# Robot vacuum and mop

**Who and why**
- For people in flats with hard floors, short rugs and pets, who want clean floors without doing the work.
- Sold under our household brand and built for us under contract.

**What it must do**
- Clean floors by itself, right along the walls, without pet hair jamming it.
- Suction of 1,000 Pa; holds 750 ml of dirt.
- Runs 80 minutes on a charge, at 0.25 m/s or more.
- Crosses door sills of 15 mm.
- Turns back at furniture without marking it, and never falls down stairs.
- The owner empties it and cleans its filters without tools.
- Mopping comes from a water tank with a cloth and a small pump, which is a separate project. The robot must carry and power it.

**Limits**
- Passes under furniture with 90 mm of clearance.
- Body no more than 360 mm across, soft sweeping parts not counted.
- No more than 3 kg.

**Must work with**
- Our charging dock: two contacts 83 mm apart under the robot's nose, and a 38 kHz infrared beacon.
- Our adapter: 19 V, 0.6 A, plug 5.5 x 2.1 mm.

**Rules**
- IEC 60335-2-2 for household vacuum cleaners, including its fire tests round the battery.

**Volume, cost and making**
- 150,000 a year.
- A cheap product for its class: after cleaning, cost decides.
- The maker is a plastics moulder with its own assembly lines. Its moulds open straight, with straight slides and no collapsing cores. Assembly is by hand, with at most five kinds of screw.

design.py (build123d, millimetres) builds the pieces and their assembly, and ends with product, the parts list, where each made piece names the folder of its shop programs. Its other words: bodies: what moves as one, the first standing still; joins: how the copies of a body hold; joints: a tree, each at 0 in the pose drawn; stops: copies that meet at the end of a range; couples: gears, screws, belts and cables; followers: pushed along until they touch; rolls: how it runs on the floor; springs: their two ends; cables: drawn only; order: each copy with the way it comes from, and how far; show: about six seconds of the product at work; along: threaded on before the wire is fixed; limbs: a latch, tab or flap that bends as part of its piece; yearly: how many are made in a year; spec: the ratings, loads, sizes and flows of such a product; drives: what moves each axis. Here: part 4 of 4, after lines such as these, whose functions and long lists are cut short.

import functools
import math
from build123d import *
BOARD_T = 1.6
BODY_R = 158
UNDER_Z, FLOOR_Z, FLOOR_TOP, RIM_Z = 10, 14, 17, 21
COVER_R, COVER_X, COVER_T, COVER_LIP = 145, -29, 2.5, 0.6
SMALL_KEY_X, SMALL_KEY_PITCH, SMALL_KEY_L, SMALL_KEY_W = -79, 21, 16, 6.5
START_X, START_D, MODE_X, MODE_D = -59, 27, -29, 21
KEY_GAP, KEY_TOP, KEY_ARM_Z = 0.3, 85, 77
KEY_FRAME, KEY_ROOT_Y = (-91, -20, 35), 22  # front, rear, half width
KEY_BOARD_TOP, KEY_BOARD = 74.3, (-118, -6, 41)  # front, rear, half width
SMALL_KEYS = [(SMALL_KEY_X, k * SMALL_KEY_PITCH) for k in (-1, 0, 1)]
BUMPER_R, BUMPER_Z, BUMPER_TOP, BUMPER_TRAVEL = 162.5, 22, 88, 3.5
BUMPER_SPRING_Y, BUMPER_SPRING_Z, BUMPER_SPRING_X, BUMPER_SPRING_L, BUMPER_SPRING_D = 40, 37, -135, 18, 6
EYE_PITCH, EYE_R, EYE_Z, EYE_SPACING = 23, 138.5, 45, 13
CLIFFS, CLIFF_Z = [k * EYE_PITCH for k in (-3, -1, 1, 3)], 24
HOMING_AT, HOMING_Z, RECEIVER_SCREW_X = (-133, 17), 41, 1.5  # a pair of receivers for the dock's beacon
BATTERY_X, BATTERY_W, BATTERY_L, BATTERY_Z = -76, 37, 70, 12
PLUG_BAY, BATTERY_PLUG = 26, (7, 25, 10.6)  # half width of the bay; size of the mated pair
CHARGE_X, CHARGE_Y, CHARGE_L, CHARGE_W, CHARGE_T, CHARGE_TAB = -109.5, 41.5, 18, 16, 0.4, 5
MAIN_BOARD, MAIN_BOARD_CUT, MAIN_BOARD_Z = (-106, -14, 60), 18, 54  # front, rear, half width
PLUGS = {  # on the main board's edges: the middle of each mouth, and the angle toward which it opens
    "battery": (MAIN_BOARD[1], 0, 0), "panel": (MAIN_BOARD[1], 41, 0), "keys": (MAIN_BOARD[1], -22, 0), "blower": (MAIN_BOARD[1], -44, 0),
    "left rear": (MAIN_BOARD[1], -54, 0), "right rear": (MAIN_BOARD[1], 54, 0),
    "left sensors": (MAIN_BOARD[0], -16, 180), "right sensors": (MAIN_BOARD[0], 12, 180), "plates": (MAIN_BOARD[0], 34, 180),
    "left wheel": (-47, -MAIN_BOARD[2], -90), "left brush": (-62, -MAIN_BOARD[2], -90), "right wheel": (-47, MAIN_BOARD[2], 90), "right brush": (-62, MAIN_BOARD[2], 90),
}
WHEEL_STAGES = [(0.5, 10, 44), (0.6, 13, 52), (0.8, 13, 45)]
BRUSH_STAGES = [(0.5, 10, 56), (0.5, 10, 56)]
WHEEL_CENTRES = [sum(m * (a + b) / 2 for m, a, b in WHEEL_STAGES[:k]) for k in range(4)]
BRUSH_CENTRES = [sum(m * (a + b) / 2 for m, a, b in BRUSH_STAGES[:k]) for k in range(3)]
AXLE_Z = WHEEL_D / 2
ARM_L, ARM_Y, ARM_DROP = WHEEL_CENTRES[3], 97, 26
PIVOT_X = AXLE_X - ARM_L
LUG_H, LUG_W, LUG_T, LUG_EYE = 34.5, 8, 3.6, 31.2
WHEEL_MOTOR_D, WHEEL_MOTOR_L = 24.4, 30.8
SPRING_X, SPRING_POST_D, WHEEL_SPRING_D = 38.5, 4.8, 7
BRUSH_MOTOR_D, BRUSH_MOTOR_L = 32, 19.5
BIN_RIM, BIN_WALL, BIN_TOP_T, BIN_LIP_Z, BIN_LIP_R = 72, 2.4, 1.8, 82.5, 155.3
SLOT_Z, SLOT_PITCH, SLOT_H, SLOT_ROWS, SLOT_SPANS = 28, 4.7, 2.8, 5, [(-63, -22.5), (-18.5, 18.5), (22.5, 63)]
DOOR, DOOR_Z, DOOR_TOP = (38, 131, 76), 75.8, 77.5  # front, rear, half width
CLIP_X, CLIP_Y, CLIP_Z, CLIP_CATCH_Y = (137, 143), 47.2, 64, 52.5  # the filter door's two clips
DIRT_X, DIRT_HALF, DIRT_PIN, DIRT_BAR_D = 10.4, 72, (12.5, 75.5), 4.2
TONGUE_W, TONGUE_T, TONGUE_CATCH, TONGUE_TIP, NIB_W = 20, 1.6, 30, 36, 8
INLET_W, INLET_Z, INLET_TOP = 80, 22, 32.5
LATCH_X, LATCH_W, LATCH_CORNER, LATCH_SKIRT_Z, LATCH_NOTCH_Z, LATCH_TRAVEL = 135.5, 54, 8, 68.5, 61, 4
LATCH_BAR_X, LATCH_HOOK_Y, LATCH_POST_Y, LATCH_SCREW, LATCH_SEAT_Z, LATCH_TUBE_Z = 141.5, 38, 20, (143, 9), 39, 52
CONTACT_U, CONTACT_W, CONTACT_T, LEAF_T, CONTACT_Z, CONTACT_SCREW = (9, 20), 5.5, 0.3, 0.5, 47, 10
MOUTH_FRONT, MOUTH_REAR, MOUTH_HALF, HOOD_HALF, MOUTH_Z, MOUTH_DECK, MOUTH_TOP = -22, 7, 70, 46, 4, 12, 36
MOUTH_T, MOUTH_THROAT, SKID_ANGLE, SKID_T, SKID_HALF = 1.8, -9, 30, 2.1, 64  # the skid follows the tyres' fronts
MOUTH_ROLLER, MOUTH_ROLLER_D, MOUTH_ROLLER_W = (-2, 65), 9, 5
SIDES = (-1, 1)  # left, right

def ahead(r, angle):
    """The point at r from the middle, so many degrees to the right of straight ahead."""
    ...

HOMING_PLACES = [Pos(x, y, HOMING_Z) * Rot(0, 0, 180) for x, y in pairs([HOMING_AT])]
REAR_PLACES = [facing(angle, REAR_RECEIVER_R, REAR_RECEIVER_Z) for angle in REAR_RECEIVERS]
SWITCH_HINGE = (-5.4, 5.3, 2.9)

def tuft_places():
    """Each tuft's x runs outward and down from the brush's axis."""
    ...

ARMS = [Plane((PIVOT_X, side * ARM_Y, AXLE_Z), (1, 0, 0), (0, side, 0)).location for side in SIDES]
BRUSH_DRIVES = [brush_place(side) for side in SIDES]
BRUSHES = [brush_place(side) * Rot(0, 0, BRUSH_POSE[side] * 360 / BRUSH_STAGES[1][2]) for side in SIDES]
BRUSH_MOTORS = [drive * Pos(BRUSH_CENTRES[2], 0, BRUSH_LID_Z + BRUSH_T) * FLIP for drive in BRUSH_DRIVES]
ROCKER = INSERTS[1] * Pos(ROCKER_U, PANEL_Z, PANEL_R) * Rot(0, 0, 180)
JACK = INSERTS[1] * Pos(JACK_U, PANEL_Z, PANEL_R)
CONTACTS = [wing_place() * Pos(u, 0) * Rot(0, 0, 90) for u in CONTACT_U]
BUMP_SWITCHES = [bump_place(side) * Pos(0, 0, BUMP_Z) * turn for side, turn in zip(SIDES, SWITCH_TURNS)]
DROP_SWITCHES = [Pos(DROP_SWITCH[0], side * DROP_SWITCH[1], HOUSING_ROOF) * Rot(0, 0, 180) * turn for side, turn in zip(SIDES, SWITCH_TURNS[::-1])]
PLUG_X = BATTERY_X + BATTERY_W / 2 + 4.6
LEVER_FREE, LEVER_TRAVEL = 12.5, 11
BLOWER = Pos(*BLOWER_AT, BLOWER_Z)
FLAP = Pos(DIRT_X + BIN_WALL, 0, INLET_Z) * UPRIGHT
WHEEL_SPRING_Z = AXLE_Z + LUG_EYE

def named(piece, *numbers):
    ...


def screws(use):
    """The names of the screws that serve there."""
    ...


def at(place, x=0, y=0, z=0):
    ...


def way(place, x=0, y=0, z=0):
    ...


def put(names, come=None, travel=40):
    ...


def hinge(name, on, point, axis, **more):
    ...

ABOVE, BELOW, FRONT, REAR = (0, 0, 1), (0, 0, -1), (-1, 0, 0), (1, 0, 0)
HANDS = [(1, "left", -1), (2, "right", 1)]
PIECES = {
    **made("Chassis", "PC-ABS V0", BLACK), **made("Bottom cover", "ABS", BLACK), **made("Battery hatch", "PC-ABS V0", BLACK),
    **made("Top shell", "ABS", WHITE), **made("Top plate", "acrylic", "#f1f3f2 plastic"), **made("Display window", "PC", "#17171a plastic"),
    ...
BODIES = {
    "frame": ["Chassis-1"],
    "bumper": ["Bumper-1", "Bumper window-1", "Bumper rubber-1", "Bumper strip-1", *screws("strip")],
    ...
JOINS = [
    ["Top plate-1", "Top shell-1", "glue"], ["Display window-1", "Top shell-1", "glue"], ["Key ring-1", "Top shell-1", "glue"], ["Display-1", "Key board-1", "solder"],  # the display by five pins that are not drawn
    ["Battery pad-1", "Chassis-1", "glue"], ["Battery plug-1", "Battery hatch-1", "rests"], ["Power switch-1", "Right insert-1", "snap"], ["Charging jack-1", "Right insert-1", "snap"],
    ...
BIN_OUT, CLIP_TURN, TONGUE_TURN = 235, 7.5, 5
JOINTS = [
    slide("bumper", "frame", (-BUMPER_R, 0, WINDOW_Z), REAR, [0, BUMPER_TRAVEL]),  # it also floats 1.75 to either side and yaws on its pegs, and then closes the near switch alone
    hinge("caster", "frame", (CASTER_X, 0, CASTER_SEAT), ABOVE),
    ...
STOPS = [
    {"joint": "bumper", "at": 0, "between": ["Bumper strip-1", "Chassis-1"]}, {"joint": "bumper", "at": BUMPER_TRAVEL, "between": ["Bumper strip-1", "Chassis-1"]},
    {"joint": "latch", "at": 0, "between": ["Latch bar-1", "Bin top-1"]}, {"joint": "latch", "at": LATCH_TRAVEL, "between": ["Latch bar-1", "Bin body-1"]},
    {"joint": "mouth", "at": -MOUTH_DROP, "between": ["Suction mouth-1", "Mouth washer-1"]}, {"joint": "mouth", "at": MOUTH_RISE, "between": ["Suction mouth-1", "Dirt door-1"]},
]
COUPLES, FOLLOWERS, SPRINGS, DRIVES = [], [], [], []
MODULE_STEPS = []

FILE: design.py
for n, hand, side in HANDS:
    arm, drive, outward, inward = ARMS[n - 1], BRUSH_DRIVES[n - 1], (0, side, 0), (0, -side, 0)
    case, housing = f"{hand.title()} gear case-1", f"{hand.title()} wheel housing-1"
    pins, bushes, tufts = named("Gear pin", 2 * n - 1, 2 * n), named("Bush", 2 * n - 1, 2 * n), named("Bristle tuft", 3 * n - 2, 3 * n - 1, 3 * n)
    wheel_motor, brush_motor = [f"Wheel motor-{n}", f"Wheel motor rotor-{n}"], [f"Brush motor-{n}", f"Brush motor rotor-{n}"]
    wheel_motor_screws, brush_motor_screws = named("Motor screw", 2 * n - 1, 2 * n), named("Motor screw", 2 * n + 3, 2 * n + 4)
    BODIES |= {
        f"{hand} arm": [case, f"Gear lid-{n}", wheel_motor[0], f"Wheel encoder-{n}", *pins, *bushes, *wheel_motor_screws, *screws(f"{hand} lid")],
        f"{hand} wheel": [f"Axle-{n}", f"Axle gear-{n}", f"Wheel hub-{n}", f"Tyre-{n}", f"Wheel screw-{n}"],
        f"{hand} second gear": [f"Second gear-{n}"], f"{hand} first gear": [f"First gear-{n}"], f"{hand} wheel rotor": [wheel_motor[1], f"Motor pinion-{n}"],
        f"{hand} brush": [f"Brush gear-{n}", f"Brush hub-{n}", f"Felt washer-{n}", *tufts, *screws(f"{hand} brush")],
        f"{hand} idler": [f"Brush idler-{n}"], f"{hand} brush rotor": [brush_motor[1], f"Motor pinion-{n + 2}"],
        f"{hand} bump lever": [f"Microswitch lever-{n}"], f"{hand} drop lever": [f"Microswitch lever-{n + 2}"], f"{hand} mouth roller": [f"Mouth roller-{n}"],
    }
    JOINS += [
        *[[pin, case, "press"] for pin in pins], [bushes[0], case, "press"], [bushes[1], f"Gear lid-{n}", "press"], [f"Axle gear-{n}", f"Axle-{n}", "press"],  # pins and bushes are shut in as well
        [f"Tyre-{n}", f"Wheel hub-{n}", "overmould"], [f"Motor pinion-{n}", wheel_motor[1], "press"], [f"Motor pinion-{n + 2}", brush_motor[1], "press"],
        [f"Idler pin-{n}", f"Brush case-{n}", "press"], *[[tuft, f"Brush hub-{n}", "press"] for tuft in tufts],  # a staple anchors each tuft in its hole
        [f"Charging plate-{n}", "Chassis-1", "stake"],  # its two tabs are bent over
        [f"Roller pin-{n}", "Suction mouth-1", "press"],
    ]
    JOINTS += [
        hinge(f"{hand} arm", "frame", at(arm), (0, 1, 0), range=[0, ARM_DROP], lifted=True),
        *[hinge(f"{hand} {name}", f"{hand} arm", at(arm, u, 0, 6), (0, -1, 0)) for name, u in zip(("wheel rotor", "first gear", "second gear", "wheel"), WHEEL_CENTRES)],
        *[hinge(f"{hand} {name}", "frame", at(drive, u, 0, 22), ABOVE) for name, u in zip(("brush", "idler", "brush rotor"), BRUSH_CENTRES)],
        hinge(f"{hand} bump lever", "frame", at(BUMP_SWITCHES[n - 1], *SWITCH_HINGE), way(BUMP_SWITCHES[n - 1], z=-1), range=[0, LEVER_TRAVEL]),
        hinge(f"{hand} drop lever", "frame", at(DROP_SWITCHES[n - 1], *SWITCH_HINGE), way(DROP_SWITCHES[n - 1], z=-1), range=[0, LEVER_TRAVEL]),
        hinge(f"{hand} mouth roller", "mouth", (MOUTH_ROLLER[0], side * MOUTH_ROLLER[1], MOUTH_ROLLER_D / 2), (0, -1, 0)),
    ]
    STOPS += [{"joint": f"{hand} arm", "at": angle, "between": [case, housing]} for angle in (0, ARM_DROP)]
    for train, stages in (([("wheel rotor", f"Motor pinion-{n}"), ("first gear", f"First gear-{n}"), ("second gear", f"Second gear-{n}"), ("wheel", f"Axle gear-{n}")], WHEEL_STAGES),
                          ([("brush rotor", f"Motor pinion-{n + 2}"), ("idler", f"Brush idler-{n}"), ("brush", f"Brush gear-{n}")], BRUSH_STAGES)):
        COUPLES += [{"follows": f"{hand} {fast}", "drive": f"{hand} {slow}", "ratio": -teeth / leaves, "between": [pinion, wheel]}
                    for (fast, pinion), (slow, wheel), (_, leaves, teeth) in zip(train, train[1:], stages)][::-1]
    FOLLOWERS += [{"joint": f"{hand} bump lever", "between": [f"Microswitch lever-{n}", "Bumper-1"], "toward": -1},
                  {"joint": f"{hand} drop lever", "between": [f"Microswitch lever-{n + 2}", case], "toward": -1}]
    spring_y, post_y = side * (ARM_Y + LUG_T / 2), side * LATCH_POST_Y
    SPRINGS += [
        {"copy": f"Wheel spring-{n}", "from": [f"{hand} arm", [PIVOT_X + LUG_W / 2, spring_y, WHEEL_SPRING_Z]], "to": ["frame", [SPRING_X, spring_y, WHEEL_SPRING_Z]]},
        {"copy": f"Bumper spring-{n}", "from": ["bumper", [BUMPER_SPRING_X - BUMPER_SPRING_L, side * BUMPER_SPRING_Y, BUMPER_SPRING_Z]], "to": ["frame", [BUMPER_SPRING_X, side * BUMPER_SPRING_Y, BUMPER_SPRING_Z]]},
        {"copy": f"Latch spring-{n}", "from": ["bin", [LATCH_BAR_X, post_y, LATCH_SEAT_Z]], "to": ["latch", [LATCH_BAR_X, post_y, LATCH_TUBE_Z]]},
    ]
    DRIVES += [{"joint": f"{hand} wheel", "by": wheel_motor, "rated": 0.13, "peak": 0.5, "speed": 480},
               {"joint": f"{hand} brush", "by": brush_motor, "rated": 0.045, "peak": 0.15, "speed": 900}]
    MODULE_STEPS += [
        {"group": f"{hand} brush lid", "steps": [put(f"Brush lid-{n}"), put(brush_motor, ABOVE), put(f"Motor pinion-{n + 2}", BELOW), put(brush_motor_screws, BELOW)]},
        {"group": f"{hand} brush drive", "steps": [put(f"Brush case-{n}"), put(f"Idler pin-{n}", ABOVE), put(f"Brush gear-{n}", ABOVE), put(f"Brush idler-{n}", ABOVE), put(f"@{hand} brush lid", ABOVE)]},
        put(f"@{hand} brush drive", ABOVE, 80),
        {"group": f"{hand} axle", "steps": [put(f"Axle-{n}"), put(f"Axle gear-{n}", inward)]},
        {"group": f"{hand} gear lid", "steps": [put(f"Gear lid-{n}"), put(bushes[1], inward)]},
        {"group": f"{hand} wheel", "steps": [put(f"Wheel hub-{n}"), put(f"Tyre-{n}", outward)]},  # the tyre is moulded onto the hub
        {"group": f"{hand} arm", "steps": [
            put(case), put(bushes[0], outward), put(pins, outward), put(wheel_motor + [f"Wheel encoder-{n}"], inward), put(wheel_motor_screws, outward), put(f"Motor pinion-{n}", outward),
            put(f"First gear-{n}", outward), put(f"@{hand} axle", outward), put(f"Second gear-{n}", outward), put(f"@{hand} gear lid", outward), put(screws(f"{hand} lid"), outward),
            put(f"@{hand} wheel", outward), put(f"Wheel screw-{n}", outward)]},
        put(f"@{hand} arm", ABOVE, 90), put(housing, ABOVE, 80),
        put([f"Microswitch-{n + 2}", f"Microswitch lever-{n + 2}"], ABOVE), put([f"Microswitch-{n}", f"Microswitch lever-{n}"], ABOVE), put(f"Wheel spring-{n}", ABOVE),
        {"group": f"{hand} side brush", "steps": [put(f"Brush hub-{n}"), *[put(tuft, way(BRUSHES[n - 1] * place, x=1)) for tuft, place in zip(tufts, tuft_places())]]},
    ]
DRIVES.append({"joint": "blower", "by": ["Blower-1", "Blower impeller-1"], "rated": 0.008, "peak": 0.016, "speed": 90000})

ORDER = [
    put("Chassis-1"), put(named("Charging plate", 1, 2), BELOW), put(named("Cliff lens", *range(1, 9)), BELOW), put(named("Cliff board", 1, 2, 3, 4), ABOVE, 60), put(screws("cliff"), ABOVE, 60),
    put(named("Receiver board", 3, 4), ABOVE, 60), put(screws("rear receivers"), ABOVE, 60),
    {"group": "caster", "steps": [put("Caster fork-1"), put("Caster stem-1", ABOVE), put("Caster roller-1", BELOW), put("Caster pin-1", (0, 1, 0))]},
    put("@caster", BELOW), put("Stem ring-1", ABOVE, 8),
    *MODULE_STEPS, put(screws("brush drives") + screws("housings"), ABOVE, 60),
    put(named("Bay contact", 1, 2), ABOVE), put(screws("contacts"), ABOVE),
    put("Main board-1", ABOVE), put("Board cover-1", ABOVE), put(screws("main board"), ABOVE), put(named("Bumper spring", 1, 2), ABOVE),
    {"group": "sensor band", "steps": [put("Sensor band-1"), put(named("Obstacle board", *range(1, 8)) + named("Receiver board", 1, 2), BELOW), put(screws("eyes") + screws("homing"), BELOW)]},
    put("@sensor band", ABOVE), put(screws("band"), ABOVE),
    {"group": "power panel", "steps": [put("Right insert-1"), put(["Power switch-1", "Power switch rocker-1"], way(ROCKER, z=1)), put("Charging jack-1", way(JACK, z=1))]},
    put("@power panel", ABOVE, 60), put("Left insert-1", ABOVE, 60),
    {"group": "bin top", "steps": [put("Bin top-1"), put("Latch button-1", ABOVE), put("Latch bar-1", BELOW), put(screws("latch"), BELOW), put("Door gasket-1", ABOVE)]},
    {"group": "primary filter", "steps": [put("Filter frame-1"), put("Filter mesh-1", BELOW)]},
    {"group": "fine filter", "steps": [put("Fine filter-1"), put("Filter seal-1", BELOW)]},
    {"group": "mouth", "steps": [put("Suction mouth-1"), put("Mouth seal-1", REAR), put("Mouth blade-1", REAR), put(named("Mouth roller", 1, 2), BELOW),
                                 *[put(f"Roller pin-{n}", (0, side, 0)) for n, _, side in HANDS]]},
    {"group": "dirt door", "steps": [put("Dirt door-1"), put("Inlet flap-1", REAR), put("@mouth", BELOW), put(named("Mouth washer", 1, 2), BELOW), put(screws("mouth"), BELOW)]},
    {"group": "bin", "steps": [
        put("Bin body-1"), put("Dirt gasket-1", FRONT), put(named("Bin contact", 1, 2), ABOVE), put("Blower seat-1", ABOVE),
        put(["Blower-1", "Blower impeller-1"], ABOVE, 50), put("Blower seal-1", ABOVE), put(named("Latch spring", 1, 2), ABOVE), put("@bin top", ABOVE), put(screws("bin"), ABOVE),
        put("@primary filter", ABOVE), put("Filter sponge-1", ABOVE), put("@fine filter", ABOVE), put("Filter door-1", ABOVE), put("@dirt door", FRONT),
        *[put(named("Door pin", n, n + 2), (0, side, 0)) for n, _, side in HANDS]]},
    put("@bin", REAR, 190),
    {"group": "key board", "steps": [put("Key board-1"), put("Display-1", ABOVE)]},
    {"group": "top", "steps": [put("Top shell-1"), put("Key set-1", BELOW), put("@key board", BELOW), put(screws("key board"), BELOW)]},
    put("@top", ABOVE, 70), put(screws("shell"), BELOW, 60),
    {"group": "bumper", "steps": [put("Bumper-1"), put("Bumper window-1", FRONT, 170), put("Bumper rubber-1", FRONT, 170)]},
    put("@bumper", FRONT, 170), put("Bumper strip-1", BELOW, 50), put(screws("strip"), BELOW, 50),
    put("Bottom cover-1", BELOW), put(screws("cover"), BELOW),
    put("Battery pad-1", BELOW, 50), put("Battery-1", BELOW, 50), put("Battery plug-1", BELOW), put("Battery hatch-1", BELOW), put(screws("hatch"), BELOW),
    put(named("Felt washer", 1, 2), BELOW), put("@left side brush", BELOW), put("@right side brush", BELOW), put(screws("left brush") + screws("right brush"), BELOW),
    put("Top plate-1", ABOVE), put(["Display window-1", "Key ring-1"], ABOVE),
]

RED, YELLOW, GREY = "#c0281e rubber", "#d8b828 rubber", "#8a8a8e rubber"
PLUG_Z = MAIN_BOARD_Z + BOARD_T + 2.4
SWITCH_TAGS = (-5.08, 0)  # a microswitch's common and normally open terminals


def cable(d, finish, points, body="frame", last=None):
    """A lead through these points; last names the body at its far end, if that is another one."""
    points = [Vector(point) for point in points]
    headings = [(points[min(k + 1, len(points) - 1)] - points[max(k - 1, 0)]).normalized() for k in range(len(points))]
    bodies = [body] * (len(points) - 2) + [last or body] * 2
    return {"d": d, "finish": finish, "through": [[on, [round(v, 2) for v in point], [round(v, 3) for v in heading]] for on, point, heading in zip(bodies, points, headings)]}


def leaving(plug, shift=0):
    """The start of a lead at a plug of the main board."""
    x, y, angle = PLUGS[plug]
    return [at(Pos(x, y, PLUG_Z) * Rot(0, 0, angle), out, shift) for out in (0, 4)]


def twin(plug, shift, route, ends, order=1):
    """A red and a black wire, one above the other, to two terminals; an end is a list of points. With order -1 they change pins at the plug."""
    return [cable(1.2, finish, [*leaving(plug, shift + order * k), *[(x, y, z + 0.65 * k) for x, y, z in route], *end]) for k, finish, end in zip(SIDES, (RED, "black rubber"), ends)]


def sided(side, *points):
    return [(x, side * y, z) for x, y, z in points]


def rim(side, *places):
    """Points by radius, angle from straight ahead and height."""
    return [(*ahead(r, side * angle), z) for r, angle, z in places]


# Rails
#   +14V4    battery, through 7 A plugs, a 7 A fuse and a 12 A MOSFET that the rocker switch turns on: 12 to 16.8 V,
#            2.0 A in work, 3.5 A with both wheels stalled, 5.3 A with all five motors at their peak
#   CHARGER  jack or charging plates, 19 V 0.6 A, to a CN3704 that charges at 0.5 A to 16.8 V and watches the thermistor by itself;
#            it feeds the battery's side of the switch, so it also wakes a pack that has cut off
#   +3V3     AP63203 from +14V4, 0.3 A: controller with its clock crystal, gyroscope, sensors, display
# Loads and inputs
#   wheel motors, 0.25 A, limited to 1 A    DRV8870 each         wheel plug (2 A), with the Hall encoder and the drop switch
#   brush motors, 0.12 A, peak 0.4 A        AO3400A each         brush plug (2 A)
#   blower, 1.25 A, peak 2.5 A              CSD17307Q5A          blower plug (3 A), bay contacts, bin contacts
#   the water tank's pump, in its place     the same, pulsed     the same; its smaller current tells tank from bin
#   7 obstacle and 4 cliff sensors          analogue inputs      sensor plugs, with the bump switches
#   4 receivers, 38 kHz: dock and remote    port pins            sensor plugs (homing pair), rear plugs
#   keys, lamp and display                  port pins            flat cable, 137 long and folded, so that the top is plugged before it is lowered
#   battery thermistor                      charger, controller  battery plug
# A wheel's lead has 5 cores, a sensor's 4, a receiver's 3 and the flat cable 12; each is drawn as one strand, and without its plug
FOLD_X, FOLD_Z, FOLD_PITCH = (1.5, -23), PLUG_Z - 1.4, 2
FOLDS = [point for k in range(4) for x, z, out in [(FOLD_X[k % 2], FOLD_Z + k * FOLD_PITCH, (-1) ** k)]
         for point in ((x - 4 * out, z), (x, z), (x + out, z + FOLD_PITCH / 2), (x, z + FOLD_PITCH), (x - 4 * out, z + FOLD_PITCH))]
CABLES = [
    cable(0.3, "white plastic", [(x, PLUGS["keys"][1], z) for x, z in ((MAIN_BOARD[1], FOLD_Z), *FOLDS, (-7, FOLD_Z + 4 * FOLD_PITCH), (-2.5, FOLD_Z + 4 * FOLD_PITCH), (-0.5, KEY_BOARD_TOP - 0.8),
                                                                       (-2.5, KEY_BOARD_TOP + 1), (KEY_BOARD[1], KEY_BOARD_TOP + 1))]),
    *[cable(1.5, GREY, [*leaving(f"{hand} rear"), *sided(side, (-3, 57, 62), (0, 64, 65.4), (0, 84, 65.4), (10, 91.6, 65.6), (44, 91.6, 65.6), *route), *[at(place, -7, 0, BOARD_T + up) for up in (10, 4)]])
      for (_, hand, side), place, route in zip(HANDS, REAR_PLACES, ([(53, 99, 63), (58, 112, 57), (65, 117.5, 46)], [(64, 92.5, 64), (78, 97, 58), (84, 103.5, 46)]))],
    *twin("panel", -2.5, [(-2, 45, 58), (2, 62, 59.5), (2, 84, 60), (10, 93.3, 60), (42, 93.3, 60), (51, 102, 56), (52, 110, 44)], [[at(ROCKER, u, 0, z) for z in (-20, -16)] for u in (0, 5)]),
    *twin("panel", 2.5, [(-4, 48, 60), (0, 62, 62.5), (0, 84, 62.5), (10, 92, 62.7), (46, 92, 62.7), (58, 101, 59), (61, 111, 50), (65, 114.5, 40)], [[at(JACK, 0, v, -13.5)] for v in (-2.5, 2.5)], -1),
    *twin("blower", 0, [(-2, -48, 58.5), (2, -62, 60.5), (2, -84, 61), (10, -92.5, 61), (50, -92.5, 61), (72, -95.5, 55)], [[at(place, -20, 0, CONTACT_Z + 5), at(place, -13.5, 0, CONTACT_Z + LEAF_T)] for place in CONTACTS]),
    cable(1.2, RED, [at(BLOWER, 8, -28.9, 8), at(BLOWER, 6, -34, 11), at(CONTACTS[0], 2.8, 0, BIN_RIM - 6)], "bin"),
    cable(1.2, "black rubber", [at(BLOWER, 11, -27.9, 8), at(BLOWER, 8.5, -35, 10), at(BLOWER, 5.2, -44, 15), at(CONTACTS[1], 2.8, 0, BIN_RIM - 6)], "bin"),
]
for k, finish in ((1, RED), (0, YELLOW), (-1, "black rubber")):  # pack, plug behind the hatch, main board
    y, z, end = 2.4 * k, BATTERY_Z + BATTERY_PLUG[2] / 2 + 2.4 * k, BATTERY_PLUG[1] / 2
    loop = [(PLUG_X - 0.6, end, z), (PLUG_X - 0.6, end + 4 - k, z + 0.5), (PLUG_X - 0.6, 21.5 - 1.9 * k, 26), (PLUG_X - 0.6, 16 - k, 34 - 1.9 * k)]
    CABLES += [cable(1.6, finish, [*loop, (BATTERY_X + BATTERY_W / 2, 8, 36 - 2 * k)][::-1]),
               cable(1.6, finish, [*sided(-1, *loop), (-53, y - 5, 38 - k), (-51.5, y, 44), (-45, y, 48), (-12, y, 48.8), (-4.5, y, 53), *leaving("battery", 3 * k)[::-1]])]
for n, hand, side in HANDS:
    arm, motor, sensors = ARMS[n - 1], BRUSH_MOTORS[n - 1], f"{hand} sensors"
    over = [(-113, 32, 50), (-112, 16, 45), (-112, -20, 43)] if side < 0 else [(-114, 36, 53)]
    home_pin, eye_pin = (10, 8) if side < 0 else (9, 9)  # from the middle of the sensor plug; the left one serves the middle eye too
    CABLES += [
        cable(1.2, RED if side > 0 else "black rubber", [*leaving("plates", -side), *over, *sided(side, *[(CHARGE_X, CHARGE_Y - CHARGE_L / 2 + 2.5, z) for z in (32, RIM_Z, UNDER_Z + COVER_T + CHARGE_T)])]),
        cable(2.4, GREY, [*leaving(f"{hand} wheel", 2), *sided(side, (-51.5, 72, 56.5), (-60, 76.5, 52.5), (-67.5, 69, 46), (-65.5, 55, 40), (-56, 44.5, 35), (-45, 44, AXLE_Z)),
                          *[at(arm, 8.5, 0, -WHEEL_MOTOR_L - out) for out in (15, 8.8)]], last=f"{hand} arm"),
        *twin(f"{hand} wheel", -5, sided(side, (-49, 72, 61), (-56, 83, 61), (-57.5, 94, 59), (-56, 107, 59), (-48, 115.5, 59), (-36, 118.5, 59)),  # ahead of lug and spring, and round the switch
              [[*sided(side, *bow), at(DROP_SWITCHES[n - 1], u, -4.8, 2.9)] for u, bow in zip(SWITCH_TAGS, ([(-27.5, 118, 59)], [(-25, 119.5, 60.5), (-20.5, 114.5, 60.5)]))], -1),
        *twin(f"{hand} brush", 0, sided(side, (-68, 69, 60), (-82, 68, 58.5)),  # the left pair is crossed, so that the brushes turn opposite ways
              [[at(motor, u * BRUSH_MOTOR_D, 0, -BRUSH_MOTOR_L - up) for u, up in end] for end in ([(-0.35, 2.6)], [(0.1, 4), (0.35, 2.6)])][::side]),
        *twin(sensors, side * (eye_pin - 13), rim(side, (116, 15, 55), (122, 24, 54.5), (128, 29, 48)), [[at(BUMP_SWITCHES[n - 1], u, v, 2.9) for v in (-9, -4.8)] for u in SWITCH_TAGS], -side),
    ]
    CABLES.append(cable(1.5, GREY, [*leaving(sensors, side * home_pin), *sided(side, (-118, HOMING_AT[1], 57.5)), *[at(HOMING_PLACES[n - 1], -7, 0, BOARD_T + up) for up in (10, 4)]]))
    socket_r, eye_plug, cliff_plug = EYE_R - 3.3, EYE_Z + BOARD_T + 4, CLIFF_Z + BOARD_T + 4
    for k in range(side > 0, 4):
        ring = [(114.5 + 1.6 * k, angle, 61.5) for angle in range(16, k * EYE_PITCH - 6, 11)]
        CABLES.append(cable(1.5, GREY, [*leaving(sensors, side * (eye_pin - 2 * k)), *rim(side, *ring, (126, k * EYE_PITCH - 2 * (k > 0), 61), (socket_r - 1, k * EYE_PITCH, 57), (socket_r, k * EYE_PITCH, eye_plug))]))
    for shift, route in ((eye_pin - 8, [(115, 15, 52), (123, 22, 46), (131, 23, 38), (socket_r, CLIFFS[2], cliff_plug)]),
                         (eye_pin - 10, [(117, 16, 58), (122, 30, 58), (126, 46, 57), (132, 57, 50), (138, 62, 40), (socket_r + 1, 67, 36), (socket_r, CLIFFS[3], cliff_plug)])):
        CABLES.append(cable(1.5, GREY, [*leaving(sensors, side * shift), *rim(side, *route)]))

KEY_TRAVEL = 0.5  # the gap, and the tact switch's own 0.25

LIMBS = [
    {"name": "inlet flap", "of": "Inlet flap-1", "box": [[-INLET_W, -1, -1], [INLET_W, 13, 2]], "at": at(FLAP, 0, 13, 0.25), "axis": [0, -1, 0], "range": [0, 70]},
    {"name": "tongue", "of": "Dirt door-1", "box": [[-TONGUE_W, UNDER_Z - 1, DIRT_X + BIN_WALL + 0.2], [TONGUE_W, UNDER_Z + TONGUE_T + 1, TONGUE_TIP + 1]],
     "at": [DIRT_X + BIN_WALL + 0.2, 0, UNDER_Z + TONGUE_T / 2], "axis": [0, 1, 0], "range": [0, TONGUE_TURN]},
    *[{"name": f"{hand} clip", "of": "Filter door-1", "box": [[CLIP_X[0] - 0.5, min(ys), CLIP_Z - 1], [CLIP_X[1] + 0.5, max(ys), DOOR_TOP + 1]],
       "at": [sum(CLIP_X) / 2, ys[0], CLIP_Z + 0.6], "axis": [side, 0, 0], "range": [0, CLIP_TURN]} for _, hand, side in HANDS for ys in [(side * (CLIP_Y + 2.1), side * (CLIP_Y + 7))]],
    *[{"name": name, "of": "Key set-1", "box": [[x - d / 2 - 0.2, -d / 2 - 0.2, KEY_ARM_Z - 1.5], [x + d / 2 + 0.2, KEY_ROOT_Y - 0.5, KEY_TOP + 1]], "at": [x, KEY_ROOT_Y - 0.5, KEY_ARM_Z + 0.5],
       "axis": [1, 0, 0], "range": [0, round(math.degrees(KEY_TRAVEL / KEY_ROOT_Y), 1)]} for name, x, d in (("start key", START_X, START_D), ("mode key", MODE_X, MODE_D))],
    *[{"name": f"small key {k}", "of": "Key set-1", "box": [[KEY_FRAME[0] + 3.5, y - SMALL_KEY_L / 2 - 0.2, KEY_ARM_Z - 1.5], [x + SMALL_KEY_W / 2 + 0.2, y + SMALL_KEY_L / 2 + 0.2, KEY_TOP + 1]],
       "at": [KEY_FRAME[0] + 3.5, y, KEY_ARM_Z + 0.5], "axis": [0, 1, 0], "range": [0, round(math.degrees(KEY_TRAVEL / (x - KEY_FRAME[0] - 3.5)), 1)]} for k, (x, y) in enumerate(SMALL_KEYS, 1)],
]

product = {
    "name": "Robot vacuum cleaner and mop",  # built with its dustbin; the water tank with the mop is an accessory that takes the bin's place, and is left off
    "yearly": 150000,
    "pieces": PIECES,
    "bodies": BODIES,
    "joins": JOINS,
    "joints": JOINTS,
    "stops": STOPS,
    "couples": COUPLES,
    "followers": FOLLOWERS,
    "springs": SPRINGS,
    "drives": DRIVES,
    "rolls": {"along": list(FRONT), "wheels": [["left wheel", "Tyre-1"], ["right wheel", "Tyre-2"], ["caster roller", "Caster roller-1"], ["left mouth roller", "Mouth roller-1"], ["right mouth roller", "Mouth roller-2"]]},
    "limbs": LIMBS,
    "cables": CABLES,
    "order": ORDER,
    "show": [
        {"light": True, "seconds": 0.2},
        {"move": {"inlet flap": 60, "blower": 360}, "seconds": 0.2},
        {"move": {"roll": 300, "left brush": -720, "right brush": 720, "blower": 3600}, "seconds": 2, "steady": True},
        {"move": {"roll": 320, "bumper": BUMPER_TRAVEL, "mouth": 3, "left brush": -840, "right brush": 840, "blower": 4320}, "seconds": 0.4},
        {"move": {"roll": 150, "bumper": 0, "mouth": 0, "caster": 180, "left brush": -1260, "right brush": 1260, "blower": 6480}, "seconds": 1.3},
        {"move": {"left arm": ARM_DROP / 2, "right arm": ARM_DROP / 2, "inlet flap": 0}, "seconds": 0.4},
        {"move": {"left arm": 0, "right arm": 0, "latch": LATCH_TRAVEL}, "seconds": 0.4},
        {"move": {"bin": BIN_OUT}, "seconds": 0.9},
        {"move": {"tongue": TONGUE_TURN}, "seconds": 0.1},
        {"move": {"dirt door": 90}, "seconds": 0.5},
        {"move": {"dirt door": 0}, "seconds": 0.4},
        {"move": {"tongue": 0}, "seconds": 0.1},
        {"move": {"bin": 0}, "seconds": 0.7},
        {"move": {"latch": 0}, "seconds": 0.3},
    ],
    "spec": {"size": [320, 330, 88], "grams": 2700, "volts": 14.4, "watts": 26, "run_hours": 1.33,
             "flows": [{"of": "air", "bar": 0.01, "in": [(MOUTH_THROAT + MOUTH_REAR) / 2, 0, MOUTH_Z + 2], "out": [math.ceil(BODY_R - BIN_WALL), 0, SLOT_Z], "open": {"inlet flap": 70}}]},
}
